We need an arc-welding robot on a floor rail for mid-size structural-steel fabricators, who weld stiffeners and cleats to beams. Nearly every beam is a one-off and they have nobody to program a robot. So it has to find the seams itself, with one operator watching the arc. It uses shielding gas and 1.2 mm wire from a 250 kg drum (520 mm across, 800 mm high). Seven driven axes, counting the travel. We plan on 100 a year.

The beams lie on trestles beside the rail, in a strip from 0.75 to 2.0 m from its centre line, with seams 0.4 to 1.0 m above the floor. The crane loads that strip, so nothing of ours may stand in it. I want 9.5 m of travel at 15 m/min, 1.8 m reach to the tool flange, 6 kg payload there, and the torch returning within 0.5 mm. The flange is ISO 9409-1-63-4-M6, as customers change torches. With the arm parked, everything must stay within 15 m of length, 1.2 m behind the centre line and 3.6 m of height. Floors are existing slabs up to 10 mm out of level, with dust and spatter about. Total mass under 6.5 t with a full drum, and nothing over 7 m long on the lorry. Supply is 380 V three-phase with neutral, 63 A; count on 30 kW. Safety to ISO 10218.

Build cost should stay under €75,000. We're an ordinary machine builder: lathes, welding bays, grinding, paint, press brake, laser and plasma cutting, saws, and mills that take up to 2.5 m. Around us are foundries for iron, steel and aluminium, forges, gear cutters, hardeners, moulders, extruders, spring makers, circuit-board houses and the usual catalogue suppliers.

## Design

**What the beam strip demands**

The strip's middle is 1.375 m from the rail's centre line. The torch must work on both sides of a stiffener, over a floor we can't use. The moving part will weigh about 2.6 t (estimate), and it must stop and start without shaking the torch.

**1. Hang the arm over the strip.** An upright arm on the rail's centre line would be fully stretched at 2.0 m, and would see the beam from one side only. A gantry needs a second rail beyond the beams, levelled and aligned with the first across an uneven slab. So a carriage carries a column and a fixed boom, and the arm hangs with its first axis 1,400 mm out. No point of the strip is then more than 650 mm from that axis. The foot covers end at 645 mm, short of the trestles.

**2. Size the links.** Reach to the flange is 180 + 740 + √(240² + 1,063²) = 2,010 mm. The shoulder is 2,122 mm above the floor and the torch adds about 526 mm. With the flange facing down at the strip's near edge, the wrist centre lies about 1,150 mm from the shoulder for the lowest seam and 650 mm for the highest. The links cover 476 to 1,686 mm. J1 turns ±165°, and the carriage shifts along the rail to cover the gap behind.

**3. Make column and boom closed boxes.** The column is 500 × 450 × 12 hollow section and the boom 400 × 400 × 10, joined by flanges with twelve M20 each. J2's peak of 2,450 N·m tilts the column by M·L/EI = 2.45×10⁶ × 2,123 / (206,000 × 7.3×10⁸) = 3.5×10⁻⁵ rad. That tilt alone moves the arm's base by 0.05 mm.

**A straight 12 m rail without a 12 m machine**

**4. Two bed sections, spliced.** The lorry limit rules out one piece. Each section is 6,012 mm long and welded from stock hollow section. Six M16 and two dowels join them.

**5. Mill short seats, not the bed.** Our mills stop at 2.5 m, and sending 6 m weldments out for milling works against the cost aim. The guides and racks lie on flat bars of about 2 m with milled shoulders. A master frame holds these true while 4 mm of epoxy sets under them and takes up the weldment's ±2 mm. Each guide seat is 1,995 mm, nineteen hole pitches of 105, so the guide's holes repeat. A guide rail bridges the splice.

**6. Level on 24 jack screws.** They are M30 × 2 and hollow, so an M16 anchor passes through each. They give 11 mm up and 5 mm down.

**7. Six size 45 blocks on a gauge of 860 mm.** The stretched arm and the boom make about 6 kN·m, which shifts 7 kN from the rear guide to the front. Each carries about 12 kN beforehand, so the rear guide stays pressed down.

**8. Close the bed against spatter.** A deck and folded covers leave a slot 25 mm wide. The saddles pass through it with a 19 mm web.

**9. Drive by rack and pinion.** A 50 mm ball screw 11 m long, simply supported at its ends, would whirl at about 50 rev/min; at a lead of 40 mm, 15 m/min needs 375. The pinion moves 240 mm a turn. A 9.55 N·m motor through 25:1 gives 9.55 × 25 × 0.9 / 0.0382 = 5.6 kN, and 1 m/s² needs 2.6 kN. Eight M8 hold each rack by friction: 8 × 20 kN × 0.12 = 19 kN against a peak of 11 kN. The seat's shoulder aligns the rack, so one dowel, reamed at assembly, is enough.

**An arm with a cable through its middle**

**10. Joint drives.** Rated torque is motor × ratio × efficiency.

| Joint | Working | N·m |
|---|---|---|
| J1 | 6 × 150 × 0.8 | 720 |
| J2 | 7.6 × 161 × 0.8 | 980 |
| J3 | 3.8 × 121 × 0.8 | 370 |
| J4 | 0.64 × 2 × 50 × 0.7 | 45 |
| J5 | limited by its reducer | 27 |
| J6 | 0.48 × 2 × 30 × 0.6 = 17, rated lower | 16 |

J2 holds about 810 N·m stretched out with the torch (estimate). The fitted tool weighs about 3.4 kg, so a full 6 kg adds 2.6 × 9.81 × 2.0 = 51 N·m. At J5, 6 kg centred 150 mm beyond the flange makes 6 × 9.81 × 0.298 = 17.5 N·m, and the wrist itself adds about 3 (estimate). Every motor has a spring brake, since a hanging arm drops without power.

**11. Hollow wrist.** A torch cable outside the forearm would snag on stiffeners. The 26 mm cable runs through a 41 mm liner in J4 and a 40 mm hub in J6. J6's motor therefore sits in the fork and drives through two belts and a worm, and it must turn along with J5.

**12. Iron near the shoulder, aluminium from the elbow on.** Base, turret and upper arm are ductile iron. Elbow, fork and wrist are A356, because their mass loads J2 at the longest lever.

**What rides, and what hangs**

**13. Cabinets, source, drum and desk ride on the carriage.** On the floor behind the rail they would break the 1.2 m limit, and every motor and encoder lead would need the energy chain. As it is, the chain carries five lines: mains, welding return, gas, air and the safety lead. The desk stands behind a tinted screen. Its top is 1,902 mm above the platform's floor, over a tall operator's eyes; at 1,257 mm it would be too low for anyone standing. Past a screen in front alone, an arc close to the bed could be seen from the side, so a shield of 2 mm sheet closes each side of the platform to the same height. The shields would hide that arc from the operator who has to watch it, so the carriage must stand where it shows through the screen. For eyes 1,125 mm along the rail from the arm's axis and 450 mm behind the centre line, an arc at the strip's near edge must lie 1,125 − 570 × 1,200 / 840 = 311 mm from that axis, toward the platform. The desk's top still hides the lowest seams there: to see one 0.4 m high, those eyes would have to be 1,270 + 870 × 702 / 498 = 2,496 mm above the slab, which is 1,933 mm above the platform's floor. Before release the desk must be made lower or moved out of that line. Screen and shields start 800 mm above the slab. The lowest sight line runs from eyes 1.4 m above the platform's rear edge to a seam 0.4 m high at the strip's near edge, and crosses the platform's front at 1,963 − 1,563 × 1,100 / 1,500 = 817 mm. A guard rail runs along the front and both sides, 1,100 mm above the floor; at 717 mm an operator could fall over it.

**14. Welding lines stay outside the arm as far as the feeder.** J1's bore is 48 mm. The arm's own leads fill 28 % of it, and the wire conduit, welding lead, gas, coolant and feeder lead would make that 66 %, too tight for leads that twist. Two spring balancers carry these to the feeder in a 2.4 m loop.

**15. Stopping.** Any stop button removes torque from all seven drives and opens two contactors in series, which also feed the brakes. The arm can reach the platform, so the motion controller is a safety-rated one that keeps it out of that zone. Safety-rated encoders and drives tell it where the arm is.

**Making it, 100 a year**

- Frames: sawn hollow section and laser-cut plate, welded. The column, boom and arm flanges are milled after welding, with 2 mm allowed.
- Carriage plate: plasma-cut 35 mm plate, with seats milled 1.5 mm deep after welding.
- Bed covers, cable duct, cabinets, platform shields: sheet, laser-cut, deburred and bent where needed, with no tooling to pay off.
- Six arm castings: cored sand castings, which suit 100 a year. They need 1.5° draft, 3 mm of stock on main machined faces, and chills at heavy corners of turret and fork.
- Forearm tube, trunnion, shaft, flange: turned. J4's gears: hobbed, teeth hardened.
- Bought: guides, racks, motors, reducers, belts, chain, drives, source, feeder, torch, cameras, cooler, cleaner.

**Putting it together**

1. Weld, splice, level and anchor the bed.
2. Grout the seats; fit guides, blocks, racks and covers.
3. Fit saddles, then deck, then the carriage plate with the column's dowels already pressed in. Pressing those in then doesn't load the blocks.
4. Mount the drive and set the mesh; lay the energy chain; fit column and boom.
5. Add drum, shelves, cabinets and desk.
6. Build the arm aside, bolt it up with four M16 and fit the torch; run the cables, test stops, calibrate.

For service, the arm's own leads unplug at two connectors on its base. Gauge pins find each arm joint's zero. The fork's motors slide to tension their belts. A lubricator feeds the six blocks and the pinion.

**Check against the brief**

- Travel 9.5 m: met, 10.7 m between the points where the overtravel switches trip.
- 15 m/min: met. The 20 m/min top speed needs 2,081 rev/min from a motor rated at 2,000.
- Reach 1.8 m: met, 2,010 mm.
- Strip kept clear: met, nothing stands beyond 645 mm on that side.
- Strip and seam heights: within the links' span; clearance round each beam section to be tested.
- Dust and spatter: to be tested.
- Payload 6 kg: met for static load on the estimated masses; to be tested in motion.
- Seven axes, flange, drum: met, with seven drives, four M6 on a 63 mm circle, and a 530 mm hoop for the 520 mm drum.
- Return within 0.5 mm: to be tested. Rack backlash takes part of it.
- Length, rear, height: met at 13.53 m, 1,016 mm and 3,219 mm without the platform's step. That it stays within 1.2 m at the rear is still to be checked.
- Lorry 7 m: met. Floor 10 mm: met, 16 mm of adjustment.
- Mass 6.5 t: estimated at 5.35 t; a piece-by-piece sum is nearer 5.9 t. To be weighed.
- Supply: 47 A expected, about 31 kVA, within 63 A. Whether that keeps to 30 kW depends on the power factor, still to be worked out from the welding source's data.
- Seam finding: both cameras are fitted; the software is to be tested.
- One operator watching the arc: missed as it stands for the lowest seams near the bed, until the desk is made lower or moved.
- ISO 10218: missed as it stands, and to be assessed once the following is cured. J2 and J3 have no hard stops and rely on the controller, which must also keep the links apart. Before release, both joints need fixed stops that can catch the arm at full speed; where they sit and what energy they take has to be worked out. The zone that keeps the arm off the platform is to be tested, stopping distance included. The platform has no step or seat, and its rear is open. Before release it needs the 1,100 mm guard rail there too, with a self-closing gate and a step. It also needs a toe board 100 mm high along its edges, since screen and shields leave 800 − 563 = 237 mm open above the floor, where a foot can slip out. Only 458 mm lie between the desk and the rear posts, too little for an ordinary gate to swing inward, so another kind has to be worked out. The step rides past the floor box and the chain's rollers; it must clear both, and leave room for a hand on the floor box's stop button. The screen's pane is only tinted. Before release it must be a welding filter dark enough for watching the arc, and a trial must show that the operator still sees the beam well enough between welds. The model has none of these yet: fixed stops, rear rail, gate, step, toe board and filter.
- Cost: not costed, so €75,000 isn't shown; parts and labour have to be priced before release. Short seats, stock sections, bent sheet and sand castings serve it.

Other weak spots: J2's margin is thin, the arm's top speeds run its motors above rated speed, the fork casting needs a proving pour, milling the guide seats may take long, and the software must place the carriage so that the operator sees arcs near the bed, of which the desk still hides the low ones.

design.py (build123d, millimetres) builds the pieces and their assembly, and ends with product, the parts list, where each made piece names the folder of its shop programs. Part 1 of 6:

FILE: design.py
"""Seven-axis cantilever welding station: floor rail, carriage, column, boom and an inverted hollow-wrist arm."""

import functools
import math
from bisect import bisect
from contextlib import contextmanager
from itertools import accumulate, pairwise

from build123d import *


X, Y, Z = Vector(1, 0, 0), Vector(0, 1, 0), Vector(0, 0, 1)
SIDES = (-1, 1)


def ring(count, circle, first=0):
    """Points spread evenly on a bolt circle."""
    turns = [math.radians(first + 360 * k / count) for k in range(count)]
    return [(circle / 2 * math.cos(t), circle / 2 * math.sin(t)) for t in turns]


def corners(u, v):
    return [(a * u, b * v) for a in SIDES for b in SIDES]


def swung(point, angle):
    """A flat point turned about the origin."""
    return tuple(Vector(*point).rotate(Axis.Z, angle))[:2]


def on(axis, level, points, centre=(0, 0)):
    """Flat points laid on a plane across an axis: (y, z) across x, (x, z) across y, (x, y) across z."""
    flat = [(u + centre[0], v + centre[1]) for u, v in points]
    return [{"x": (level, u, v), "y": (u, level, v), "z": (u, v, level)}[axis] for u, v in flat]


# ---- Metric screws
PITCH = {3: 0.5, 4: 0.7, 5: 0.8, 6: 1, 8: 1.25, 10: 1.5, 12: 1.75, 16: 2, 20: 2.5}
CLEAR = {3: 3.4, 4: 4.5, 5: 5.5, 6: 6.6, 8: 9, 10: 11, 12: 13.5, 16: 17.5, 20: 22}
HEAD = {3: 5.5, 4: 7, 5: 8.5, 6: 10, 8: 13, 10: 16, 12: 18, 16: 24, 20: 30}
BUTTON = {4: (7.6, 2.2), 5: (9.5, 2.75), 6: (10.5, 3.3)}
SUNK = 2.24  # head of ISO 10642, in diameters
WELD_NUT = {4: (7, 4), 5: (8, 5), 6: (10, 6), 8: (13, 8), 12: (18, 12)}  # across, high
PLUG_M, PLUG_L = 10, 8  # DIN 906
FACING = 2  # milled off a bolted face once it is welded

# ---- Bed: two welded sections; x along the rail from the splice, z from the floor
SECTION = 6000
BED_Y = 480
BEAM = dict(w=100, h=180, wall=8, r=12)
BEAM_Z = 55
BEAM_TOP = BEAM_Z + BEAM["h"]
BED_INSIDE = BED_Y - BEAM["w"]
GUIDE_Y = BED_Y - BEAM["w"] / 2
CROSS = dict(w=100, h=100, wall=6, r=9)
# Milled seats carry the guides and the rack. A master frame holds them true while the epoxy under them takes up the weldment's +-2
GROUT_T, SEAT_T, SEAT_EDGE = 4, 16, 4
SEAT_TOP = BEAM_TOP + GROUT_T + SEAT_T
SEAT_L, SEAT_SCREWS, SEAT_SINK = 1995, (105, 735, 1260, 1890), 9
SEATS = SECTION // SEAT_L
SPLICE_T, END_T = 20, 12
SPLICE_BOLTS = [(y, z) for y in (-300, 0, 300) for z in (-50, 50)]
SPLICE_PINS = [(-150, 0), (150, 0)]
BEARER = dict(w=100, h=100, wall=6)
BEARER_HOLE = 77
DECK_Z, DECK_T, PANEL = BEAM_TOP + BEARER["w"], 5, 1000
DECK_TOP = DECK_Z + DECK_T
DECK_ROW, DECK_SEAM = 295, 475
DECK_SCREWS = [(s * DECK_SEAM, y) for s in SIDES for y in (-DECK_ROW, 0, DECK_ROW)] + [(0, s * DECK_ROW) for s in SIDES]
PANEL_X = [PANEL * (k + 0.5) for k in range(SECTION // PANEL)]
RATING_PLATE, RATING_SCREWS = (150, 86, -55, 127), corners(67, 35)  # long, high, x, z

# ---- Levelling feet: y from the side of the bed, outward is -y
FOOT_W, FOOT_OUT, FOOT_Z, FOOT_T = 336, 150, 57, 30
JACK_Y, JACK_M, JACK_PITCH, JACK_AF, JACK_HEAD, JACK_L, JACK_BORE = -100, 30, 2, 41, 15, 88, 17.5
PAD_D, PAD_T, PAD_SEAT = 90, 12, 10
FOOT_COVER = dict(t=2, out=165, low=5, knee=100, top=165, flat=117)

# ---- Guides, size 45, and their covers
RAIL = dict(w=45, h=38, pitch=105, holes=38)
RAIL_L = RAIL["pitch"] * RAIL["holes"]
RAIL_HOLES = [RAIL["pitch"] * (k + 0.5) - RAIL_L / 2 for k in range(RAIL["holes"])]
RAIL_SINK = 17
BLOCK = dict(w=86, h=60, l=140, holes=corners(30, 30))
BLOCK_TOP = SEAT_TOP + BLOCK["h"]
BLOCK_X = (-375, 0, 375)
COVER_L, COVER_T, COVER_Y, COVER_LIP, COVER_FOOT = 1480, 2, 527, 505, 456
COVER_SCREW_Y, COVER_SCREWS = 468, (130, 1350)
COVERS = SECTION // COVER_L
BUFFER_D, BUFFER_L, BUFFER_Z = 38, 80, 314

# ---- Rack and pinion, helical
MODULE, HELIX, PINION_TEETH, RACK_L, RACK_H, RACK_PITCH = 3, 19.5283, 24, 1000, 29, 10
PINION_R = PINION_TEETH * RACK_PITCH / (2 * math.pi)
RACK_Y, RACK_Z, RACK_BACKLASH = 556, 210, 0.2
RACK_HOLES = [(125 * (k + 0.5), -17) for k in range(8)]
RACK_X = [-5875 + k * RACK_L for k in range(11)]
RACK_PINS, RACK_PIN_D = [(250, -17)], 8  # the seat's shoulder aligns a rack, and one dowel keeps its place along the rail
LEDGE_W, LEDGE_T, LEDGE_TOP = 70, 20, RACK_Z - SEAT_T - GROUT_T
RACK_SEAT_L, RACK_SEAT_Y, RACK_SEAT_SCREWS = 2000, (490, 550), [(x, 505) for x in (250, 750, 1250, 1750)]
PINION_FACE, PINION_L, PINION_HUB, PINION_BORE, PINION_KEY = 30, 48, 56, 32, 10
PINION_Z = RACK_Z - 1

# ---- Energy chain and tray
TRAY_L, TRAY_Y, TRAY_Z, TRAY_H, TRAY_T = 1498, (705, 910), 55, 145, 2
TRAY_X = [-2670 + k * (TRAY_L + 2) for k in range(6)]
TRAY_BRACKETS = (-580, 420)  # from the middle of a tray
TRAY_SCREW_Y = (723, 892)
TRAY_ARM = dict(w=50, h=20)
CHAIN_Y, CHAIN_T, CHAIN_LOOP_X = (735, 880), 55, 2830
CHAIN_SCREW_Y = (755, 860)
ROLLER_D, ROLLER_H, ROLLER_AT, STAND_T = 60, 304, -45, 4  # the rollers under the moving run
FLOOR_BOX, FLOOR_BOX_X, FLOOR_BOX_SCREWS = (200, 100, 130), TRAY_X[1] + TRAY_BRACKETS[1], (-14, 14)
CHAIN_FIX_X = 40  # on the carriage: 2815 of moving run, of which the longest travel rolls up 2730

# ---- Carriage: x from its middle, z from the floor
CARRIAGE_X = -25
PLATE_X, PLATE_Y, PLATE_Z, PLATE_T = 550, 565, 355, 35
PLATE_TOP = PLATE_Z + PLATE_T
PLATE_SEAT = 1.5  # milled into the welded plate for the saddles and the column
SADDLE_TOP, COLUMN_SEAT = PLATE_Z + PLATE_SEAT, PLATE_TOP - PLATE_SEAT
SADDLE_L, SADDLE_FOOT, SADDLE_WEB = 200, 17, (483, 502)
SADDLE_SCREWS = (-70, 0, 70)
SADDLE_SCREW_Y = sum(SADDLE_WEB) / 2
STRIKER_T, STRIKER_SCREWS = 8, [(s * 26, SADDLE_FOOT / 2) for s in SIDES]
TRAVEL = SECTION - BUFFER_L - BLOCK_X[-1] - SADDLE_L / 2 - STRIKER_T
SKIRT_L, SKIRT_Y, SKIRT_H = 934, (530, 546), 84
SWITCHES = [(-150, 285), (150, 285), (0, 322)]  # x, z: overtravel twice, home
SWITCH_Y, SWITCH_T, SWITCH_GAP, CAM_T = 548, 12, 2, 4  # the gap is set by the thread
CAMS = [(-5560, 285), (5560, 285), (70, 322)]
DRIVE = (-405, RACK_Y + PINION_R)
DRIVE_T, NOSE_D, NOSE_L, GEARBOX_H, GEARBOX_RATIO = 20, 110, 148, 160, 25
DRIVE_PLATE = ((-110, 110), (-160, 85))
DRIVE_SCREWS = [(s * x, y) for s in SIDES for x, y in ((87, -55), (87, -139), (30, -139))]
PINION_GUARD, PINION_GUARD_SCREWS = (-25, -207), (0, 60)  # its front edge and its floor
GEARBOX_SCREWS = ring(4, 165, 45)
DUCT_X, DUCT_Y, DUCT_H, DUCT_T, HOOD_Y = (341, 525), (-550, 728), 57, 3, -482
DUCT_END, DUCT_INLET = 888, (362, 90)  # the lid reaches on over the chain; where the cables come in
DUCT_SCREWS = [(x, y) for x in (375, 490) for y in (-380, 380)]
LID_SCREW_Y, HOOD_SCREW_Y, LID_SCREW_Z = (-300, 600), -520, 46
HOSE_DUCT = dict(w=50, h=30, wall=2, r=3)
HOSE_DUCT_X, HOSE_DUCT_Y = -370, (-385, 400)
OILER, OILER_SCREWS, OILER_HOLE = (-465, 60), [(0, -60), (0, 60)], (-465, -45)

# ---- Column and boom: from the column's axis
COLUMN_Y = -30
COLUMN = dict(w=500, h=450, wall=12, r=30)
FOOT_FLANGE, HEAD_FLANGE = (670, 700, 25 - FACING), (700, 700, 20 - FACING)
COLUMN_Z = COLUMN_SEAT + FOOT_FLANGE[2]
BOOM = dict(w=400, h=400, wall=10, r=20)
BOOM_Z, BOOM_Y, BOOM_END_T, BOOM_FLANGE_T = 2575, (-1560, 330), 10, 25 - FACING
COLUMN_TOP = BOOM_Z - BOOM_FLANGE_T - HEAD_FLANGE[2]
FOOT_BOLTS = corners(295, 305) + corners(70, 300) + corners(295, 70)
HEAD_BOLTS = corners(305, 305) + corners(190, 290) + [(0, -290), (0, 290), (-305, 0), (305, 0)]
FLANGE_PINS = [(-140, -300), (140, 300)]
GUSSET_T = 20
FRONT_GUSSET = dict(high=640, wide=105, knee=440, tip=45)
SIDE_GUSSET = dict(high=270, wide=80, knee=200, tip=50)
HEAD_GUSSET = dict(high=360, wide=100, knee=140, tip=50)
FRONT_GUSSET_X, SIDE_GUSSET_Y, HEAD_GUSSET_X, HEAD_GUSSET_Y, BOOM_GUSSET_Y = 205, 180, 105, 128, (-205, 0, 205)
COLUMN_WEBS, BOOM_WEBS, WEB_T, WEB_W, WEB_PLAY = (850, 2200), (-1200, -210), 8, 60, 6  # within a welder's reach of the ends
COLUMN_PORTS = [(475, 100), (1000, 100), (1700, 100)]  # height and bore of the cable ways in its side
DRESS_PORT_Z, SMALL_PORT, LEFT_PORT, CLEANER_PORT_Z = 2400, 32, 80, 60
ARM_Y, ARM_PAD = -1370, (350, 370, 25 - FACING)
ARM_Z = BOOM_Z - ARM_PAD[2]
ARM_BOLTS, ARM_PINS = corners(140, 140), [(-155, 100), (155, -100)]
HARNESS_PORT_Y, BOOM_PORT = -1020, 110
CAP_D, CAP_Y, CAP_SCREWS = 240, -15, ring(4, 215, 45)
LAMP_Y, LAMP_SCREWS = -1435, ring(3, 100, 90)
EYES = [(s * 125, y) for s in SIDES for y in (-1270, 250)]
OUTRIGGER = dict(w=50, h=50, wall=4, r=6)
OUTRIGGER_L, OUTRIGGER_Y, OUTRIGGER_Z, ROOT_T, ROOT_SCREWS = 505, (-985, -110), 2845, 10, corners(37, 37)
BALANCER_AT, BALANCER_STUDS, HOOK_AT, TUBE_CAP_T = 440, (-40, 40), (-18, -275), 3
BOOSTER_Z, BOOSTER_ARM_L, BOOSTER_AT, BOOSTER_SCREWS, BOOSTER_HOLE = 1975, 390, 355, (70, 100), 20
CLEANER, CLEANER_SCREWS = (115, 520), [(-35, 150), (35, 150), (-35, 305), (35, 305)]  # x, z

# ---- Shelves: x from the column's side
SHELF_T, SHELF_ROOT, SHELF_RIB_Y = 8, (330, 85, 16), 100
SHELF_SCREWS = corners(140, 22)
LOWER_SHELF = dict(z=795, long=890, y=(-195, 475))
UPPER_SHELF = dict(z=1440, long=605, y=(-225, 275))

# ---- Station cabinet, from the middle of its floor
CABINET_AT, CABINET, SHEET, DOOR_DEPTH, STRIP_W = (330, 25), (520, 460, 550), 2, 18, 115
SKID = dict(w=90, h=40, wall=4)
SKID_X, SKID_L, SKID_SCREWS = 210, 440, (-170, 170)
BUTTON_Z = (470, 400, 335)
FAN_AT, FAN_SCREWS = (34, 226), corners(52.5, 52.5)
PANEL_SOCKETS = [(-83, z) for z in (197, 242, 287, 332)]
SMALL_GLANDS = [(y, z) for y in (-175, -150, -125, -100) for z in (55, 100)]
ROUND_SOCKET, LARGE_GLAND, WHITE_PLUG, BLACK_PLUGS, PLUG_SCREW = (157, 409), (188, 42), (25, 420), [(20, 78), (85, 78)], 50
HINGE_Z, HINGE_SCREW_Y, LATCH, DOOR_SIGN = (118, 429), (-220, -196), (-95, 310), (-55, 475)
GEAR_PLATE_Y, GEAR_PLATE_T, CABINET_PORT, LUG_T = 205, 4, 90, 4
SPINDLE, CAM_PLATE_T = 8, 3  # the latch's square
DRIVE_PORTS = "EtherCAT with safe position, encoder input, brake contact, safe torque off"
# What the cabinets hold: name, description, width, height, depth, grams
GEAR = {
    "Travel drive": (f"servo drive 400 V 2 kW, 20 A peak, {DRIVE_PORTS}", 75, 190, 180, 2700),
    "Power supply": ("power supply 400 V to 24 V 20 A", 70, 125, 125, 1300),
    "Fuse block": ("electronic fuses 24 V, eight channels of 1 to 10 A", 45, 80, 90, 200),
    "Earth bar": ("earth terminal bar, ten ways", 100, 30, 30, 150),
    "Neutral bar": ("insulated neutral terminal bar, four ways", 50, 30, 30, 80),
    "Contactor": ("contactor 32 A, coil 24 V, with a mirror contact and a fourth pole for the brakes", 45, 80, 90, 380),
    **{f"{circuit} breaker": (f"circuit breaker {poles}-pole {amps} A", 18 * poles, 85, 70, 120 * poles)
       for circuit, poles, amps in (("Main", 4, 63), ("Source", 3, 40), ("Drive", 3, 16), ("Auxiliary", 3, 6), ("Wrist", 2, 6))},
    "Safety relay": ("two-channel safety relay 24 V", 23, 100, 115, 200),
    "Large drive": (f"servo drive 400 V 2 kW, 25 A peak, {DRIVE_PORTS}", 70, 180, 175, 2500),
    "Small drive": (f"servo drive 230 V 400 W, 8 A peak, {DRIVE_PORTS}", 45, 140, 140, 900),
    "Motion controller": ("safety-rated seven-axis motion controller with guarded zones, I/O, EtherCAT, CANopen and three Ethernet ports, 24 V 40 W", 150, 120, 120, 1900),
    "Mains filter": ("three-phase mains filter 20 A, with neutral", 55, 120, 90, 900),
    "Braking resistor": ("braking resistor 40 ohm 300 W in a perforated guard", 40, 140, 60, 700),
}
CABINET_GEAR = [("Main breaker", -190, 430), ("Contactor", -120, 430), ("Contactor", -65, 430), ("Safety relay", -15, 430), ("Power supply", 55, 420), ("Travel drive", 160, 390),
                ("Source breaker", -190, 295), ("Drive breaker", -125, 295), ("Auxiliary breaker", -60, 295), ("Fuse block", 45, 280), ("Earth bar", -160, 90), ("Neutral bar", -185, 180)]
BRAKE_BOARD, BRAKE_BOARD_AT, BRAKE_BOARD_HOLES = (150, 70), (-40, 180), corners(70, 30)
BRAKE_INLET, BRAKE_PLUGS, LIFT_PLUGS = (60, 16), *([(-57 + 15 * k, y) for k in range(7)] for y in (12, -28))

# ---- Drive cabinet, from the middle of its floor
CONTROLLER_AT, CONTROLLER, FRONT_T = (255, 70), (480, 520, 425), 3
CHASSIS_T, FRONT_FRAME_T = 4, 5
FRONT_SCREWS = [(s * 222, z) for s in SIDES for z in (25, 150, 275, 400)]
HANDLE_X, HANDLE_Z, HANDLE_SPAN, MAIN_SWITCH = 185, 190, 130, (70, 355)
CONTROLLER_FEET = corners(190, 200)
CONTROLLER_GEAR = ([("Large drive", x, 275) for x in (-175, -90, -5)] + [("Small drive", x, 295) for x in (70, 130, 190)]
                   + [("Mains filter", -30, 90), ("Wrist breaker", 26, 90), ("Motion controller", 135, 90)])
# The fan blows in under the large drives, and the air leaves high on both sides; the braking resistor hangs outside, on the back
REAR_FAN, RESISTOR_AT, RESISTOR_PORT = (-150, 90), (100, 260), (32, 175)
OUTLET_Z, OUTLETS = range(270, 400, 16), {-1: [(165, 240)], 1: [(0, 115), (125, 240)]}
CONTROLLER_EYE = (100, 235)

# ---- Welding source, from the middle of its feet
SOURCE_AT, SOURCE_W, SOURCE_H, SOURCE_FEET, SOURCE_EYES = (730, 135), 310, 520, corners(120, 215), (-130, 190)
SOURCE_SIDE = [(-262, 40), (255, 40), (262, 462), (-205, 475), (-262, 300)]
SOURCE_SOCKETS, SOURCE_SCREW = [(-105, 125), (105, 125), (105, 250), (-105, 250)], (0, 55)

# ---- Operator's platform, in the carriage's frame
DESK_X, DESK_Y, DESK_Z = (-1510, -510), (-350, 800), 510
FRAME = dict(w=50, h=50, wall=3, r=4.5)
DESK_BEAM = dict(w=60, h=60, wall=4, r=6)
DESK_BEAM_X, DESK_BEAM_Y, DESK_PAD, DESK_PAD_SCREWS = (-1490, -415), 300, 130, [(x, s * 48) for x in (-15, 45) for s in SIDES]
POST_L, FLOOR_T, HANDRAIL = 1905, 3, 1100  # the posts reach to the top of the screen, and close its corners
DESK_FLOOR = DESK_Z + FRAME["h"] + FLOOR_T
DESK_BODY, DESK_BODY_Y, DESK_TOP_Z = (860, 520, 704), -240, 1270
SCREEN, SCREEN_Z, PROFILE, SLOT = (990, 1665), 800, 40, (6, 8)
SCREEN_SCREW_Z = (35, SCREEN[1] - 35)
SHIELD_NOTCH = (200, 500), (0, 150)  # y, and z from the shield's lower edge
KEYBOARD, MONITOR, STOP_BUTTON, COOLER, DESK_PORT = (35, 80), (-130, -190), (370, 190), (-690, 530), (-130, -80)
DRUM_Y, DRUM_D, DRUM_H, DRUM_BEARER_X, DRUM_TRAY_T = 560, 520, 800, 235, 6
DRUM_BEARER, DRUM_BEARER_L, DRUM_SCREWS = dict(w=70, h=50, wall=4, r=6), 320, corners(DRUM_BEARER_X, 135)  # the tray clears the chain

# ---- Arm. Every link: x along it, y away from the base, z along the shoulder's axis, toward the upper arm's side
SHOULDER, UPPER_ARM, ELBOW_OFFSET, FOREARM, WRIST = (180, 430), 740, 240, 915, 148
POSE = dict(j2=-50, j3=-47, j5=90)
RANGES = dict(j1=(-165, 165), j2=(-80, 135), j3=(-75, 163), j4=(-180, 180), j5=(-130, 130), j6=(-220, 220))
DRAFT, STOCK = 1.5, 3

# Servo motors: flange, length, spigot, bolt circle, screw, shaft, its length, key (0: a flat), grams
MOTORS = {
    "Travel": dict(about="2 kW 9.55 N m", size=130, long=215, spigot=110, circle=145, m=8, shaft=22, out=40, key=6, grams=11500),
    "J1": dict(about="1.8 kW 6 N m", size=110, long=205, spigot=95, circle=130, m=8, shaft=19, out=25, key=6, grams=7800),
    "J2": dict(about="2 kW 7.6 N m", size=130, long=200, spigot=110, circle=145, m=8, shaft=22, out=40, key=6, grams=10500),
    "J3": dict(about="1 kW 3.8 N m", size=110, long=170, spigot=95, circle=130, m=8, shaft=19, out=35, key=6, grams=6000),
    "J4": dict(about="200 W 0.64 N m", size=60, long=105, spigot=50, circle=70, m=4, shaft=14, out=25, key=0, grams=1400),
    "Wrist": dict(about="150 W 0.48 N m", size=40, long=110, spigot=30, circle=46, m=3, shaft=8, out=23, key=0, grams=800),
}
# Reducers, from the hub's face inward: hub, case, flange and where it lies, bolt circles (count, circle, screw)
REDUCERS = {
    "J1": dict(about="hollow cycloidal reducer size 100C, 150:1", ratio=150, hub=176, case=204, flange=250, long=72, at=(40, 60), bore=60, rim=(12, 230, 10), face=[(12, 140, 12)], grams=19500),
    "J2": dict(about="cycloidal reducer size 100N, 161:1", ratio=161, hub=146, case=160, flange=189, long=65, at=(18, 34), bore=20, rim=(16, 175, 8), face=[(15, 120, 10), (6, 46, 8)], grams=9500),
    "J3": dict(about="cycloidal reducer size 42N, 121:1", ratio=121, hub=116, case=130, flange=159, long=58, at=(16, 30), bore=20, rim=(16, 145, 6), face=[(9, 92, 8)], grams=6300),
    "J4": dict(about="large-bore strain wave reducer size 32 with crossed roller bearing, 50:1", ratio=50, hub=100, case=116, flange=142, long=47, at=(30, 42), bore=62.1, rim=(8, 130, 5), face=[(8, 82, 5)], grams=2800),
    "J5": dict(about="flat strain wave reducer size 17 with crossed roller bearing, 100:1", ratio=100, hub=46, case=62, flange=80, long=19, at=(11, 17), bore=8.1, rim=(12, 71, 3), face=[(8, 32, 4)], grams=420),
    "J6": dict(about="sealed hollow dual-lead worm reducer with crossed roller bearing, greased for life, 30:1", ratio=30, hub=68, bore=40, face=[(8, 52, 4)], grams=1700),
}
GREASE_PORTS = {"J1": (179, (15, 195)), "J2": (24, (0, 150)), "J3": (27, (200, 300))}  # level, and the ways of inlet and vent
MOTOR_SEAL, MOTOR_SEAL_ROOM = 2, (2.7, 1.6)  # cord; its room round the spigot, wide and deep
CENTRE_TUBE, TUBE_HEAD, SHAFT_SEAL = (60, 48), (68, 4), (72, 8)  # the cable way through J1
LEAD_IN = 30  # degrees, at the mouth of a seat that a seal enters
MOTOR_TURNS = {"J1": 180, "J2": 225, "J3": 315}  # where the sockets point
INPUT_GEARS = {"Travel": (32, 49), "J1": (28, 40), "J2": (32, 49), "J3": (28, 56)}  # across, long

BASE_FLANGE, BASE_D, BASE_H, BASE_DECK, BASE_NECK = (345, 22), 325, 165, (80, 100), (205, 210)
BOX_L, BOX_W, BOX_SCREWS = 85, 160, [(s * 95, z) for s in SIDES for z in (32, 138)]
BATTERY_BOARD, BATTERY_BOARD_HOLES, BATTERY_BOARD_Z, BATTERY_PLUG = (120, 60), corners(55, 25), 115, (50, 0)
CELLS, CELL_PEGS = [(3, 11), (3, -11)], [(-2.75, -6), (-49.23, 6)]  # AA holders
# A hardened pin in the turret meets a rib in the base 3 degrees past each end of J1's range
J1_STOP, STOP_PIN, STOP_PIN_R, STOP_PIN_END = RANGES["j1"][1] + 3, (12, 40), 139, 150
# At an axis's zero a gauge pin passes through both of its links: the pin, and where it lies from the axis
ZERO_PINS = dict(j1=(5, (0, 154)), j2=(6, (104, 20)), j3=(6, (-75, -47)), j4=(4, (0, 79.5)), j5=(4, (-44.5, 0)), j6=(4, 142))
TURRET_D, TURRET_SEAT, TURRET_PAD, J1_MOTOR_AT = 336, 160, 213, (-82, -22)
EAR_Z, HUB_Z = (-15, 88), 100
SHOULDER_D, ELBOW_D = 228, 190
GUARD_LUGS, STOP_LUG, PLUG_AT = [(160, 556), (200, 556)], [(-58, 191), (-82, 191)], (52, 272)
GUARD_T, STOP_LUG_Z, BUMPERS = 3, 162, [(-92, 226, 55), (-168, 232, 40)]
ARM_FACE, ARM_PARTING, ARM_POCKET = 95, 116, 122
# The upper arm's skin and its cored room: x, from y to y, from z to z
ARM_ROWS = [(-106, -106, 106, 98, 170), (40, -96, 110, 98, 171), (110, -64, 111, 98, 172), (190, -34, 109, 98, 172), (290, -19, 104, 98, 171), (410, -15, 97, 98, 170),
            (530, -27, 89, 98, 168), (630, -50, 82, 98, 166), (700, -72, 79, 98, 165), (818, -78, 78, 98, 164)]
ARM_ROOM = [(180, -19, 98, 107, 162), (290, -9, 94, 107, 162), (410, -6, 88, 107, 161), (530, -17, 79, 107, 159), (645, -35, 72, 107, 157)]
ARM_WINDOWS = [(280, 42), (560, 30)]
J4_SEAT, J4_WALL, J4_BACK, J4_NOSE, J4_PLATE_T = 258, 245, 222, 298, 10
J4_MODULE, J4_TEETH = 1.5, (28, 56)
J4_MOTOR_AT = ring(1, J4_MODULE * sum(J4_TEETH), 45)[0]
J4_PLATE, J4_PLATE_SCREWS = ((-76, 80), (-82, 82)), [(-50, -62), (-50, 62), (62, -62), (-15, 70)]
J4_PLATE_PINS, J4_PLATE_PIN = [(-64, 40), (40, -64)], (5, 20)
J4_SLOT_W, J4_SLOT_PLAY = J4_PLATE_PIN[0] + 0.04, 1  # the plate's slot for the second pin, and its room each way along the line of the pins
HOLDER_WAY, HOLDER_R, HOLDER_T = 216, (80, 122), 8  # the harness's holder lies in the middle of the upper arm's sweep
J4_COVER_X, J4_COVER_SCREWS, J4_GLAND, J4_LEADS = 98, (-62, 32), (128, -37), (135, -50)
FEEDER_SEAT, FEEDER_PLATE_T, FEEDER_PLATE_SCREWS = 156, 8, [(x, z) for x in (-30, 60) for z in (0, 40)]
FEEDER_SCREWS = [(x, z) for x in (-250, -110) for z in (-55, 55)]
TUBE_X, TUBE_D, TUBE_SCREWS = (300, 474), (154, 126), ring(6, 80)
FORK_SLOT, FORK_FLOOR, FORK_SIDE, FORK_COVER_T, FORK_BOX = 51, 58, 80, 8, 692
# The fork's side, as circles that a band runs round: x, y, radius (negative where it is hollow)
FORK_OUTLINE = [(499, -52, 28), (600, -24, 60), (790, -366, -300), (FOREARM, 0, 58), (745, 330, -300), (499, 37, 28)]
FORK_COVER = [(517, -52, 26), *[(x, y, r - 2) for x, y, r in FORK_OUTLINE[1:5]], (517, 33, 26)]
FORK_RIM, FORK_SCREW_INSET, FORK_SCREWS = 12, 7.5, 9
WRIST_MOTORS = {1: (627, -35), -1: (554.5, -35)}  # on the J5 side and on the J6 side
MOTOR_PLATE, MOTOR_PLATE_SCREWS, BELT_TAKE_UP = (90, 42, 4), [(-36, 0), (36, 0)], 2.5
PULLEYS = {"Pulley": 24, "Small pulley": 18, "Large pulley": 36}  # teeth
FORK_PULLEYS = {1: ("Pulley", "Pulley"), -1: ("Small pulley", "Large pulley")}  # on the motor and on the J5 axis
PULLEY_Z, BELT_Z, BELT_PITCH = 66, (72, 81), 5
YOKE_Z, YOKE_R, YOKE_SLOT, YOKE_WEB, YOKE_Y, J5_PILOT = 49, 50, (-27, 37), (75, 86), (-49, 54), 2
WRIST_D, WRIST_NOSE, J6_FACE = 104, (123, 135), 138
# J6's reducer stands on the yoke's web and leaves the whole slot to the torch cable. A covered belt in the far cheek brings it the drive from the J5 axis
J6_BLOCK, J6_SPIGOT, J6_SCREWS, J6_INPUT = (-34, 38), (52, 2.5), [(y, z) for y in (-34, 34) for z in (-14, 24)], (103, 36)
J6_BELT_WAY, J6_BELT_Z, J6_ROOM_R, J6_COVER_Z = math.degrees(math.atan2(J6_INPUT[1], J6_INPUT[0])), (-44.5, -35.5), 13, -46
J6_TEETH, J6_PITCH, TENSIONER_AT, TENSIONER_D, TENSIONER_OFF = 20, 3, (74, -10.2), 12, 2  # the roller's place is measured along the belt
J6_COVER, J6_COVER_FROM, J6_COVER_SCREWS = [(20, 28, 3), (36.5, -19, 3), (120, -19, 6), (120, 52, 6), (88, 52, 20)], 27.5, [(70, -13), (104, 6)]
TRUNNION_D, TRUNNION_SCREWS, TRUNNION_L, TRUNNION_SEAT = 65, ring(4, 55, 45 + J6_BELT_WAY), 15, 45
FLANGE_D, FLANGE_T, FLANGE_SCREWS, FLANGE_BORE, FLANGE_PIN = 80, 12, ring(4, 63, 45), 40, (31.5, 0)  # ISO 9409-1-63-4-M6
# Flange, sensor and torch body are each centred by a spigot and clocked by a diamond pin: across, its shank's length, its lands' width
DIAMOND_PINS, DIAMOND_HEAD, DIAMOND_PLAY = {"Tool": (6, 8, 1), "Hub": (4, 6, 0.7)}, 6, 0.02
HUB_PIN, HUB_SCREWS = (0, 26), ring(*REDUCERS["J6"]["face"][0][:2], 22.5)
SENSOR_D, SENSOR_L, SENSOR_BORE, TORCH_L, NUT_L = 84, 74, 36, 70, 46
TORCH_SCREWS, TORCH_PIN, TOOL_SPIGOT = ring(3, 52), (-26, 0), 5
NECK_D, NECK_STRAIGHT, NECK_BEND, NECK_R, NECK_END, NOZZLE_L = 22, 264, 36, 60, 72, 80

CAMERA_STRIP, CAMERA_TILT, CAMERA, SCANNER_Y = [(152, -160), (152, -43), (228, -43), (228, -118)], 28, (95, 48, 136), -160
STRIP_T, STRIP_SCREWS = 6, (175, 203)
SCANNER_SCREWS, SCANNER_TILT = [(10, s * 10) for s in SIDES], 35  # its lens looks out past the seam camera

# ---- Finishes and materials
WHITE, GREY, ORANGE, BLACK, DARK = "#ececec paint", "#d4d4d4 paint", "#e2622f paint", "#1e1e1e paint", "#3a3a3a paint"
STEEL, SHEET_STEEL, IRON, CAST_ALUMINIUM, ALUMINIUM = "mild steel S235", "steel DC01", "ductile iron", "aluminium A356", "aluminium 6061-T6"


# ======== Features. Each works on the part that is being built; holes and machined faces are also entered in the piece's table.

CUT, KEEP = Mode.SUBTRACT, Mode.INTERSECT
AXES = {"x": X, "y": Y, "z": Z}
TABLE = []
PIECES, MAKERS = {}, {}


def made(name, material, finish, **more):
    def enter(maker):
        MAKERS[name] = maker
        PIECES[name] = dict(folder=name.lower().replace(" ", "_"), material=material, finish=finish, **more)
        return maker
    return enter


def bought(name, about, finish=None, grams=None, **more):
    def enter(maker):
        MAKERS[name] = maker
        PIECES[name] = {key: value for key, value in dict(bought=about, finish=finish, grams=grams, **more).items() if value is not None}
        return maker
    return enter


def with_table(maker):
    """A piece, and the table of its holes and machined faces."""
    TABLE.clear()
    return maker(), list(TABLE)


def outline(points):
    """A polygon; a third number rounds that corner."""
    stations = []
    for k, point in enumerate(points):
        here, r = Vector(*point[:2]), point[2] if len(point) > 2 else 0
        back, ahead = ((Vector(*points[n % len(points)][:2]) - here).normalized() for n in (k - 1, k + 1))
        half = math.acos(max(-1, min(1, back.dot(ahead)))) / 2
        stations.append([here + back * r / math.tan(half), here + (back + ahead).normalized() * (r / math.sin(half) - r), here + ahead * r / math.tan(half)] if r else [here])
    return joined(stations)


def band(circles, inset=0):
    """The outline of a band that runs anticlockwise round circles (u, v, radius), and the other way round those of negative radius."""
    circles = [(Vector(u, v), r - inset) for u, v, r in circles]
    ways = [math.atan2((b - a).Y, (b - a).X) + math.asin((r - s) / (b - a).length) for (a, r), (b, s) in zip(circles, circles[1:] + circles[:1])]
    stations = []
    for (centre, r), come, go in zip(circles, ways[-1:] + ways[:-1], ways):
        sweep = (go - come) % math.tau if r > 0 else -((come - go) % math.tau)
        stations.append([centre + Vector(math.sin(t), -math.cos(t)) * r for t in (come, come + sweep / 2, come + sweep)])
    return joined(stations)


def joined(stations):
    """A sketch from corners and three-point arcs, with lines between them."""
    edges = []
    for station, following in zip(stations, stations[1:] + stations[:1]):
        if len(station) == 3:
            edges.append(Edge.make_three_point_arc(*station))
        if (station[-1] - following[0]).length > 1e-6:
            edges.append(Edge.make_line(station[-1], following[0]))
    face = Face(Wire(edges, sequenced=True))
    return Sketch([face if face.normal_at().Z > 0 else -face])


def rectangle(u, v, r=0):
    return outline([(u[0], v[0], r), (u[1], v[0], r), (u[1], v[1], r), (u[0], v[1], r)])


def about(width, middle=0):
    return middle - width / 2, middle + width / 2


def slab(axis, sketch, span, mode=Mode.ADD):
    """A sketch across an axis, extruded from one level to the other."""
    low, high = sorted(span)
    plane = {"x": Plane.YZ.offset(low), "y": Plane.XZ.offset(-low), "z": Plane.XY.offset(low)}[axis]
    extrude(sketch.moved(plane.location), high - low, dir=AXES[axis], mode=mode)


def block(x, y, z, mode=Mode.ADD):
    with Locations((min(x), min(y), min(z))):
        Box(*(abs(b - a) for a, b in (x, y, z)), align=Align.MIN, mode=mode)


def rods(points, way, d, length, mode=Mode.ADD):
    with Locations(*[Plane(point, z_dir=way) for point in points]):
        Cylinder(d / 2, length, align=(Align.CENTER, Align.CENTER, Align.MIN), mode=mode)


def disc(axis, d, span, at=(0, 0), mode=Mode.ADD):
    rods(on(axis, min(span), [at]), AXES[axis], d, abs(span[1] - span[0]), mode)


def turned(profile, axis="z", at=(0, 0), mode=Mode.ADD):
    """A profile of (radius, level) revolved about an axis."""
    frame = Plane(on(axis, 0, [at])[0], z_dir=AXES[axis])
    revolve(outline(profile).moved(frame.location * Plane.XZ.location), Axis(frame.origin, frame.z_dir), mode=mode)


def hexagon(across):
    return outline(ring(6, across / math.cos(math.pi / 6)))


def tube(section, axis, span):
    """Rectangular hollow section: w along the next axis, h along the one after."""
    u, v = (section["h"], section["w"]) if axis == "y" else (section["w"], section["h"])
    wall = section["wall"]
    slab(axis, rectangle(about(u), about(v), section["r"]), span)
    slab(axis, rectangle(about(u - 2 * wall), about(v - 2 * wall), section["r"] - wall), span, CUT)


def channel(section, length):
    """Channel along x, its back on z = 0."""
    block((0, length), about(section["w"]), (0, section["h"]))
    block((0, length), about(section["w"] - 2 * section["wall"]), (section["wall"], section["h"]), CUT)


def folded(axis, line, t, span, r=None):
    """Sheet bent along a centre line, with an inside radius of one thickness unless given."""
    r = r or t
    points = [Vector(*point) for point in line]
    ways = [(b - a).normalized() for a, b in zip(points, points[1:])]
    sides = {1: [], -1: []}
    for point, come, go in zip(points, ways[:1] + ways, ways + ways[-1:]):
        turn, mitre = come.cross(go).Z, Z.cross(come + go) / (1 + come.dot(go))
        for side, edge in sides.items():
            corner = point + mitre * side * t / 2
            edge.append((corner.X, corner.Y, 0 if abs(turn) < 1e-9 else r if turn * side > 0 else r + t))
    slab(axis, outline(sides[-1] + sides[1][::-1]), span)


def enter(kind, points, way, **sizes):
    TABLE.extend(dict(kind=kind, at=tuple(Vector(point)), way=tuple(way), **sizes) for point in points)


def drill(points, way, d, depth, kind="drill"):
    """Holes from a face whose normal is way."""
    rods(points, -way, d, depth, CUT)
    enter(kind, points, way, d=d, depth=depth)


def ream(points, way, d, depth):
    drill(points, way, d, depth, "ream")


def bore(point, way, d, depth):
    """A round seat, recess or spot face."""
    drill([point], way, d, depth, "bore")


def lead_in(point, way, d, depth):
    """The cone at the mouth of a seat, over which a seal slides."""
    with Locations(Plane(point, z_dir=-way)):
        Cone(d / 2 + depth * math.tan(math.radians(LEAD_IN)), d / 2, depth, align=(Align.CENTER, Align.CENTER, Align.MIN), mode=CUT)
    enter("lead-in", [point], way, d=d, depth=depth)


def tap(points, way, m, depth, blind=False, pitch=None):
    """Tapped holes; a blind one is drilled three pitches deeper."""
    pitch = pitch or PITCH[m]
    rods(points, -way, m, depth, CUT)
    if blind:
        rods(points, -way, round(m - pitch, 1), depth + 3 * pitch, CUT)
    enter("tap", points, way, d=m, depth=depth, pitch=pitch, blind=blind)


def grease_ports(name, centre, axis, r, depth):
    """Inlet and vent of a reducer's grease room, tapped for plugs."""
    for point, way in port_mouths(name, centre, axis, r):
        rods([point], -way, PLUG_M, PLUG_L + 3, CUT)
        rods([point], -way, PLUG_M - 1, depth, CUT)
        enter("tap", [point], way, d=PLUG_M, depth=PLUG_L + 3, pitch=1, blind=True, drilled=depth)


def port_mouths(name, centre, axis, r):
    level, turns = GREASE_PORTS[name]
    ways = [Vector(on(axis, 0, ring(1, 2, turn))[0]) for turn in turns]
    return [(Vector(on(axis, level, [centre])[0]) + way * r, way) for way in ways]


def tooling(points, way, depth):
    """Holes by which a casting is screwed to the mill's table"""
    drill(points, way, CLEAR[6], depth, "tooling")


def counterbore(points, way, m, depth, sink):
    drill(points, way, HEAD[m] + (1 if m < 6 else 2), sink, "counterbore")
    drill(points, way, CLEAR[m], depth)


def countersink(points, way, m, depth):
    wide = round(SUNK * m, 2)
    with Locations(*[Plane(point, z_dir=-way) for point in points]):
        Cone(wide / 2, CLEAR[m] / 2, (wide - CLEAR[m]) / 2, align=(Align.CENTER, Align.CENTER, Align.MIN), mode=CUT)
    rods(points, -way, CLEAR[m], depth, CUT)
    enter("drill", points, way, d=CLEAR[m], depth=depth, countersink=wide)


def mill_off(axis, sketch, span, kind="face"):
    """Stock taken off from the first level down to the second: an open face, a side, or a pocket."""
    slab(axis, sketch, span, CUT)
    enter(kind, on(axis, span[0], [(0, 0)]), AXES[axis] * math.copysign(1, span[0] - span[1]), depth=abs(span[0] - span[1]), axis=axis, sketch=sketch)


def stud(points, way, m, length, pitch=None):
    rods(points, way, m, length)
    enter("stud", points, -way, d=m, depth=length, pitch=pitch or PITCH[m])


def drafted(sketch, parting, level, edge=0, angle=DRAFT):
    """A cast body from the parting to a level, leaning in by the draft, with its far edge rounded."""
    with BuildPart() as body:
        extrude(sketch.moved(Pos(0, 0, parting)), abs(level - parting), dir=Z * math.copysign(1, level - parting), taper=angle)
        if edge:
            fillet(body.faces().sort_by(Axis.Z)[-1 if level > parting else 0].edges(), edge)
    return body.part


def both_ways(sketch, span, edge=0, parting=0):
    with BuildPart() as body:
        add([drafted(sketch, parting, level, edge) for level in span])
    return body.part


def circle(d, at=(0, 0)):
    with BuildSketch() as sketch:
        with Locations(at):
            Circle(d / 2)
    return sketch.sketch


def involute_gear(module, teeth, helix=0, backlash=0.1):
    """The section of a gear of 20 degrees, with a tooth on +x."""
    slant = math.cos(math.radians(helix))
    pitch, pressure = module * teeth / slant / 2, math.atan(math.tan(math.radians(20)) / slant)
    base, tip, root = pitch * math.cos(pressure), pitch + module, pitch - 1.25 * module
    roll = lambda r: math.tan(math.acos(min(1, base / r))) - math.acos(min(1, base / r))
    half = lambda r: (math.pi / 2 / teeth) - backlash / 2 / pitch + roll(pitch) - roll(r)
    at = lambda r, turn: Vector(r * math.cos(turn), r * math.sin(turn))
    start = max(base, root)
    flank = (start, start + 0.4 * (tip - start), tip)
    stations = []
    for turn in [math.tau * k / teeth for k in range(teeth)]:
        stations += [[at(root, turn - half(root))]] * (root < base) + [[at(r, turn - half(r)) for r in flank], [at(r, turn + half(r)) for r in flank[::-1]]] + [[at(root, turn + half(root))]] * (root < base)
    return joined(stations)


def full_section(x, y0, y1, z0, z1, mid, power=5):
    """A rounded outline across x, widest at the parting and leaning in from it."""
    y, half, edges = (y0 + y1) / 2, (y1 - y0) / 2, []
    for high in (z1 - mid, z0 - mid):
        lean = min(math.tan(math.radians(2 * DRAFT)) * abs(high), 0.6 * half)
        turns = [k * math.pi / 400 for k in range(401)]
        rise = [abs(math.sin(t)) ** (2 / power) if 0 < k < 400 else 0 for k, t in enumerate(turns)]
        fine = [Vector(x, y + (half - lean * r) * math.copysign(abs(math.cos(t)) ** (2 / power), math.cos(t)), mid + high * r) for t, r in zip(turns, rise)]
        run = [0, *accumulate((b - a).length for a, b in zip(fine, fine[1:]))]
        spots = [(bisect(run, s := run[-1] * k / 12) - 1, s) for k in range(1, 12)]
        points = [fine[0], *(fine[i] + (fine[i + 1] - fine[i]) * ((s - run[i]) / (run[i + 1] - run[i])) for i, s in spots), fine[-1]]
        ways = [Vector(0, -lean, way * high).normalized() * (run[-1] / 12) for way in (1, -1)]
        edges.append(Edge.make_spline(points, ways, parameters=list(range(13)), scale=False))
    return Wire(edges)


def barrel_end(row, depth, mid):
    """Rows that close an end as a barrel about z."""
    x, y0, y1, z0, z1 = row
    y, rows = (y0 + y1) / 2, []
    for f in (0.12, 0.2, 0.3, 0.4, 0.5, 0.6, 0.7, 0.8, 0.87, 0.93, 0.97, 0.99, 1):
        high = 1 - (1 - f) ** 4 * 1.3
        rows.append((x + depth * (1 - math.sqrt(1 - f * f)), y + (y0 - y) * f, y + (y1 - y) * f, mid + (z0 - mid) * high, mid + (z1 - mid) * high))
    return rows


def sculpted(rows, ends, mid, count=36):
    """A smooth body lofted through rows (x, y0, y1, z0, z1), closed by barrels of the two radii."""
    rows = barrel_end(rows[0], ends[0], mid) + rows[1:-1] + barrel_end(rows[-1], -ends[1], mid)[::-1]
    steps = [math.hypot(b[0] - a[0], max(abs(v - u) for u, v in zip(a[1:], b[1:]))) for a, b in zip(rows, rows[1:])]
    rates = [[(v - u) / h for u, v in zip(a, b)] for a, b, h in zip(rows, rows[1:], steps)]
    slopes = [rates[0], *([2 * p * q / (p + q) if p * q > 0 else 0 for p, q in zip(a, b)] for a, b in zip(rates, rates[1:])), rates[-1]]
    sections = []
    for i in range(count):
        s, k = i * sum(steps) / (count - 1), 0
        while k < len(steps) - 1 and s > steps[k]:
            s, k = s - steps[k], k + 1
        t, h = s / steps[k], steps[k]
        row = [(1 + 2 * t) * (1 - t) ** 2 * a + t * (1 - t) ** 2 * h * p + t * t * (3 - 2 * t) * b + t * t * (t - 1) * h * q for a, b, p, q in zip(rows[k], rows[k + 1], slopes[k], slopes[k + 1])]
        sections.append(full_section(*row, mid))
    return Solid.make_loft(sections)


# ======== Standard parts


def make_screw(kind, m, length):
    with BuildPart() as p:
        disc("z", m, (-length, 0))
        if kind == "Cap":
            disc("z", HEAD[m], (0, m))
            slab("z", hexagon(0.8 * m), (0.45 * m, m), CUT)
        elif kind == "Button":
            d, high = BUTTON[m]
            turned([(0, 0), (d / 2, 0), (d / 2, 0.15 * high), (0.42 * d, 0.55 * high), (0.2 * d, high), (0, high)])
        elif kind == "Countersunk":
            turned([(0, 0), (SUNK * m / 2, 0), (0, -SUNK * m / 2)])
    return p.part


def screw(kind, m, length):
    """Cap screws are of class 12.9, the others of 10.9; all go in with medium-strength thread locker."""
    name = f"{kind} screw M{m}x{length}"
    standard = {"Cap": "ISO4762", "Button": "ISO7380", "Countersunk": "ISO10642", "Set": "ISO4026"}[kind]
    bought(name, f"{standard} M{m}x{length}", "zinc steel")(functools.partial(make_screw, kind, m, length))
    return name


def make_nut(m, across, high, pitch=None):
    with BuildPart() as p:
        slab("z", hexagon(across), (0, high))
        tap([(0, 0, high)], Z, m, high, pitch=pitch)
    return p.part


def make_weld_nut(m, across, high):
    with BuildPart() as p:
        disc("z", 3 * m, (0, high / 4))
        slab("z", hexagon(across), (0, high))
        tap([(0, 0, high)], Z, m, high)
    return p.part


def make_sleeve(outer, inner, high):
    with BuildPart() as p:
        disc("z", outer, (0, high))
        if inner:
            disc("z", inner, (0, high), mode=CUT)
    return p.part


def make_diamond_pin(d, shank, land):
    """Its head stands on z = 0 and is relieved along x, the way to the spigot."""
    r = (d - DIAMOND_PLAY) / 2
    with BuildPart() as p:
        turned([(0, 0), (r, 0), (r, DIAMOND_HEAD - 1), (r - 0.5, DIAMOND_HEAD), (0, DIAMOND_HEAD)])
        slab("z", outline([(d / 3, 0), (land / 2, r), (-land / 2, r), (-d / 3, 0), (-land / 2, -r), (land / 2, -r)]), (0, DIAMOND_HEAD), KEEP)
        disc("z", d, (-shank, 0))
    return p.part


def make_o_ring(inner, cord):
    with BuildPart() as p:
        Torus((inner + cord) / 2, cord / 2)
    return p.part


def make_grommet(hole, wall):
    r = hole / 2
    with BuildPart() as p:
        turned([(r - 3, -1.5), (r + 1.5, -1.5), (r + 1.5, 0), (r, 0), (r, wall), (r + 0.8, wall), (r - 0.5, wall + 1.5), (r - 3, wall + 1.5)])
    return p.part


def grommet(hole, wall):
    name = f"Grommet {hole}x{wall}"
    bought(name, f"rubber grommet, bore {hole - 6}, for a hole of {hole} in a wall of {wall}", "black rubber", material="rubber NBR")(functools.partial(make_grommet, hole, wall))
    return name


def o_ring(name, inner, cord):
    bought(name, f"ORING {inner}x{cord}", "black rubber", material="rubber NBR")(functools.partial(make_o_ring, inner, cord))


@bought("Earth stud", "earth stud M6 x 16 for welding, with its nuts and toothed washers", "steel", 12)
def make_earth_stud():
    with BuildPart() as p:
        disc("z", 20, (0, 2))
        slab("z", hexagon(10), (2, 12))
        disc("z", 6, (12, 16))
    return p.part


@bought("Grease plug", "taper plug DIN 906 M10 x 1", "zinc steel", 4)
def make_grease_plug():
    with BuildPart() as p:
        stud([(0, 0, 0)], -Z, PLUG_M, PLUG_L, 1)
        slab("z", hexagon(5), (-4, 0), CUT)
    return p.part


for size, nut in WELD_NUT.items():
    bought(f"Weld nut M{size}", f"flanged weld nut M{size}", "steel")(functools.partial(make_weld_nut, size, *nut))
bought("Lamp nut", "lock nut M16 x 1.5", "zinc steel", 18)(lambda: make_nut(16, 24, 8, 1.5))

bought("Drive washer", "ISO7089 M16")(lambda: make_sleeve(30, 17, 3))
bought("Latch washer", "large washer 5.3 x 15 x 1.2", "zinc steel", 1.5)(lambda: make_sleeve(15, 5.3, 1.2))
bought("Splice nut", "ISO4032 M16")(lambda: make_nut(16, 24, 14.8))
bought("Panel nut M22", "lock nut M22 x 1.5", "zinc steel", 9)(lambda: make_nut(22, 27, 5, 1.5))
bought("Panel nut M12", "lock nut M12 x 1.5", "zinc steel", 3)(lambda: make_nut(12, 15, 4, 1.5))
DOWELS = {"Flange": (16, 32), "Base": (10, 30), "Rack": (RACK_PIN_D, 40), "Plate": J4_PLATE_PIN}
for label, (across, length) in DOWELS.items():
    bought(f"{label} dowel", f"ISO2338 {across}x{length}")(functools.partial(make_sleeve, across, 0, length))
for label, (across, length, land) in DIAMOND_PINS.items():
    bought(f"{label} dowel", f"hardened diamond locating pin, shank {across} m6 x {length}, head {across} f7 x {DIAMOND_HEAD}", "steel")(functools.partial(make_diamond_pin, across, length, land))
bought("Stop pin", "hardened parallel pin ISO 8734, 12 m6 x 40", "steel", 35)(lambda: make_sleeve(STOP_PIN[0] + 0.02, 0, STOP_PIN[1]))
bought("Pinion bearing inner", "BEARING 6901")(lambda: make_sleeve(15.8, 12, 6))
bought("Pinion bearing outer", "BEARING 6901")(lambda: make_sleeve(24, 15.9, 6))
bought("Wrist bearing inner", "sealed thin ball bearing 6713, 65 x 80 x 7", "steel", 30)(lambda: make_sleeve(71, TRUNNION_D, 7))
bought("Wrist bearing outer", "sealed thin ball bearing 6713, 65 x 80 x 7", "steel", 45)(lambda: make_sleeve(80, 71.1, 7))


# ======== The rail


@made("Bed beam", STEEL, WHITE)
def make_bed_beam():
    """x runs from the splice outward."""
    with BuildPart() as p:
        tube(BEAM, "x", (0, SECTION))
        tap([(k * SEAT_L + x, 0, BEAM["h"] / 2) for k in range(SEATS) for x in SEAT_SCREWS], Z, 8, BEAM["wall"])
        for x, z in RATING_SCREWS:
            end = math.copysign(1, RATING_PLATE[2] + x)
            tap([(abs(RATING_PLATE[2] + x), -end * BEAM["w"] / 2, RATING_PLATE[3] + z - BEAM_Z - BEAM["h"] / 2)], -Y * end, 4, BEAM["wall"])
    return p.part


@made("Cross member", STEEL, WHITE)
def make_cross_member():
    with BuildPart() as p:
        tube(CROSS, "y", (-BED_INSIDE, BED_INSIDE))
        drill([(0, 0, -CROSS["w"] / 2)], -Z, 8, CROSS["wall"])  # vent
    return p.part


@made("Splice plate", STEEL, WHITE)
def make_splice_plate():
    with BuildPart() as p:
        block((0, SPLICE_T), (-BED_INSIDE, BED_INSIDE), about(BEAM["h"]))
        drill(on("x", 0, SPLICE_BOLTS), -X, CLEAR[16], SPLICE_T)
        ream(on("x", 0, SPLICE_PINS), -X, 16, SPLICE_T)
    return p.part


@made("End plate", STEEL, WHITE)
def make_end_plate():
    with BuildPart() as p:
        slab("x", rectangle((-BED_Y, BED_Y), (0, DECK_TOP - BEAM_Z), 3), (0, END_T))
        tap([(0, s * GUIDE_Y, BUFFER_Z - BEAM_Z) for s in SIDES], -X, 10, END_T)
    return p.part


def seat_screws(points, top):
    counterbore(on("z", top, points), Z, 8, SEAT_T + top, SEAT_SINK)


@made("Guide seat", STEEL, WHITE)
def make_guide_seat():
    """Its milled face is z = 0; the guide is clamped to the shoulder while it is screwed down. The row of M5 serves the covers wherever the seat lies."""
    covers = {(k * COVER_L + x) % SEAT_L for k in range(COVERS) for x in COVER_SCREWS}
    with BuildPart() as p:
        block((0, SEAT_L), about(BEAM["w"]), (-SEAT_T, SEAT_EDGE))
        mill_off("z", rectangle((-12, SEAT_L + 12), (-RAIL["w"] / 2, BEAM["w"] / 2 + 4)), (SEAT_EDGE, 0), "pocket")
        tap([(RAIL["pitch"] * (k + 0.5), 0, 0) for k in range(SEAT_L // RAIL["pitch"])], Z, 12, SEAT_T)
        tap([(x, COVER_SCREW_Y - GUIDE_Y, 0) for x in sorted(covers | {SEAT_L - x for x in covers})], Z, 5, SEAT_T)
        seat_screws([(x, 0) for x in SEAT_SCREWS], 0)
    return p.part


@made("Rack ledge", STEEL, WHITE)
def make_rack_ledge():
    with BuildPart() as p:
        block((0, SECTION), (0, LEDGE_W), (-LEDGE_T, 0))
        tap([(k * RACK_SEAT_L + x, y - BED_Y, 0) for k in range(SECTION // RACK_SEAT_L) for x, y in RACK_SEAT_SCREWS], Z, 8, LEDGE_T)
    return p.part


@made("Rack seat", STEEL, WHITE)
def make_rack_seat():
    """Its milled face is z = 0, and the racks' backs lie against its shoulder. Its pin holes are drilled and reamed through the racks, once those are set and screwed down."""
    along = lambda holes: [((RACK_X[k] + x) % RACK_SEAT_L, RACK_Y + y, 0) for k in range(RACK_SEAT_L // RACK_L) for x, y in holes]
    with BuildPart() as p:
        block((0, RACK_SEAT_L), RACK_SEAT_Y, (-SEAT_T, SEAT_EDGE))
        mill_off("z", rectangle((-12, RACK_SEAT_L + 12), (RACK_Y + MODULE - RACK_H, RACK_SEAT_Y[1] + 4)), (SEAT_EDGE, 0), "pocket")
        tap(along(RACK_HOLES), Z, 8, SEAT_T)
        ream(along(RACK_PINS), Z, RACK_PIN_D, SEAT_T)
        seat_screws(RACK_SEAT_SCREWS, SEAT_EDGE)
    return p.part


def make_grout(long, across, screws):
    with BuildPart() as p:
        block((0, long), across, (-SEAT_T - GROUT_T, -SEAT_T))
        rods(on("z", -SEAT_T, screws), -Z, CLEAR[8], GROUT_T, CUT)
    return p.part


GROUT = "steel-filled epoxy moulding compound for machine ways, laid on as a paste"
bought("Guide grout", GROUT, "#5a5a5a plastic", 970)(lambda: make_grout(SEAT_L, about(BEAM["w"] - 2 * BEAM["r"]), [(x, 0) for x in SEAT_SCREWS]))
bought("Rack grout", GROUT, "#5a5a5a plastic", 770)(lambda: make_grout(RACK_SEAT_L, RACK_SEAT_Y, RACK_SEAT_SCREWS))


@made("Deck bearer", STEEL, BLACK)
def make_deck_bearer():
    with BuildPart() as p:
        channel(BEARER, SECTION)
        tap([(x + dx, BEARER["w"] / 2, BEARER_HOLE) for x in PANEL_X for dx in (-DECK_SEAM, 0, DECK_SEAM)], Y, 6, BEARER["wall"])
    return p.part


@made("Deck panel", STEEL, ORANGE)
def make_deck_panel():
    with BuildPart() as p:
        block(about(PANEL - 1), (-BED_Y, BED_Y), (0, DECK_T))
        rods(on("z", 0, DECK_SCREWS), Z, 7, DECK_T, CUT)
    return p.part


@made("Rating plate", "aluminium 5052-H32", "#5a5a5a paint")
def make_rating_plate():
    with BuildPart() as p:
        slab("y", rectangle(about(RATING_PLATE[0]), about(RATING_PLATE[1]), 5), (-1, 0))
        rods(on("y", 0, RATING_SCREWS), -Y, 5, 1, CUT)
    return p.part


@made("Foot plate", STEEL, WHITE)
def make_foot_plate():
    with BuildPart() as p:
        block(about(FOOT_W), (-FOOT_OUT, 0), (0, FOOT_T))
        tap([(0, JACK_Y, FOOT_T)], Z, JACK_M, FOOT_T, pitch=JACK_PITCH)
        for s in SIDES:
            tap([(s * FOOT_W / 2, JACK_Y, FOOT_T / 2)], X * s, 5, 12, blind=True)
    return p.part


@made("Foot bracket", STEEL, WHITE)
def make_foot_bracket():
    t, half, out, high = 6, 80, 135, 70
    with BuildPart() as p:
        folded("z", [(-half, -out), (-half, -t / 2), (half, -t / 2), (half, -out)], t, (0, high), r=8)
        slab("x", outline([(-out, 25), (-55, high), (-out, high)]), about(4 * half), CUT)
    return p.part


@made("Jack screw", "steel C45", "zinc steel")
def make_jack_screw():
    with BuildPart() as p:
        slab("z", hexagon(JACK_AF), (JACK_L, JACK_L + JACK_HEAD))
        stud([(0, 0, 0)], Z, JACK_M, JACK_L - 6, JACK_PITCH)
        disc("z", JACK_M - 3, (JACK_L - 6, JACK_L))  # thread relief
        turned([(JACK_M / 2 - 1.5, 0), (JACK_M / 2, 0), (JACK_M / 2, 1.5)], mode=CUT)
        disc("z", JACK_BORE, (0, JACK_L + JACK_HEAD), mode=CUT)
    return p.part


FLOOR_PAD = [(JACK_BORE / 2, 0), (PAD_D / 2, 0), (PAD_D / 2, PAD_T - 2), (PAD_D / 2 - 2, PAD_T), (JACK_M / 2 + 0.5, PAD_T), (JACK_M / 2 + 0.5, PAD_SEAT), (JACK_BORE / 2, PAD_SEAT)]


@made("Floor pad", "steel C45", "zinc steel")
def make_floor_pad():
    with BuildPart() as p:
        turned(FLOOR_PAD)
    return p.part


@bought("Anchor", "chemical anchor stud M16 with washer and nut, drawn from the floor up", "zinc steel")
def make_anchor():
    top = PAD_SEAT + JACK_L + JACK_HEAD
    with BuildPart() as p:
        disc("z", 16, (0, top + 28))
        disc("z", 40, (top, top + 3))
        slab("z", hexagon(24), (top + 3, top + 18))
    return p.part


@made("Foot cover", SHEET_STEEL, WHITE)
def make_foot_cover():
    t, out, low, knee, top, flat = FOOT_COVER.values()
    front, side = t / 2 - out, FOOT_W / 2 + t / 2
    with BuildPart() as p:
        folded("x", [(front, low), (front, knee), (-flat, top - t / 2), (-0.5, top - t / 2)], t, about(FOOT_W - 2 * t))
        folded("z", [(-side, front + 10), (-side, front), (side, front), (side, front + 10)], t, (low, knee - 5))
        cheek = outline([(front + 5, low), (-75, low), (-75, BEAM_Z, 8), (-0.5, BEAM_Z), (-0.5, top), (-flat, top), (front + 5, knee + 9)])
        for s in SIDES:
            slab("x", cheek, about(t, s * side))
            rods([(s * FOOT_W / 2, JACK_Y, FOOT_Z + FOOT_T / 2)], X * s, 6, t, CUT)
    return p.part


def rail_section(play=0):
    half, high = RAIL["w"] / 2 + play, RAIL["h"] + play
    right = [(half, 0), (half, 12), (half - 5, 17), (half - 5, 23), (half, 28), (half, high - 3), (half - 3, high)]
    return outline(right + [(-u, v) for u, v in right[::-1]])


@bought("Guide rail", "profile guide rail size 45 x 3990, black chrome", "blackened steel", 41500)
def make_guide_rail():
    holes = [(x, 0, RAIL["h"]) for x in RAIL_HOLES]
    with BuildPart() as p:
        slab("x", rail_section(), about(RAIL_L))
        counterbore(holes, Z, 12, RAIL["h"], RAIL_SINK)
    return p.part
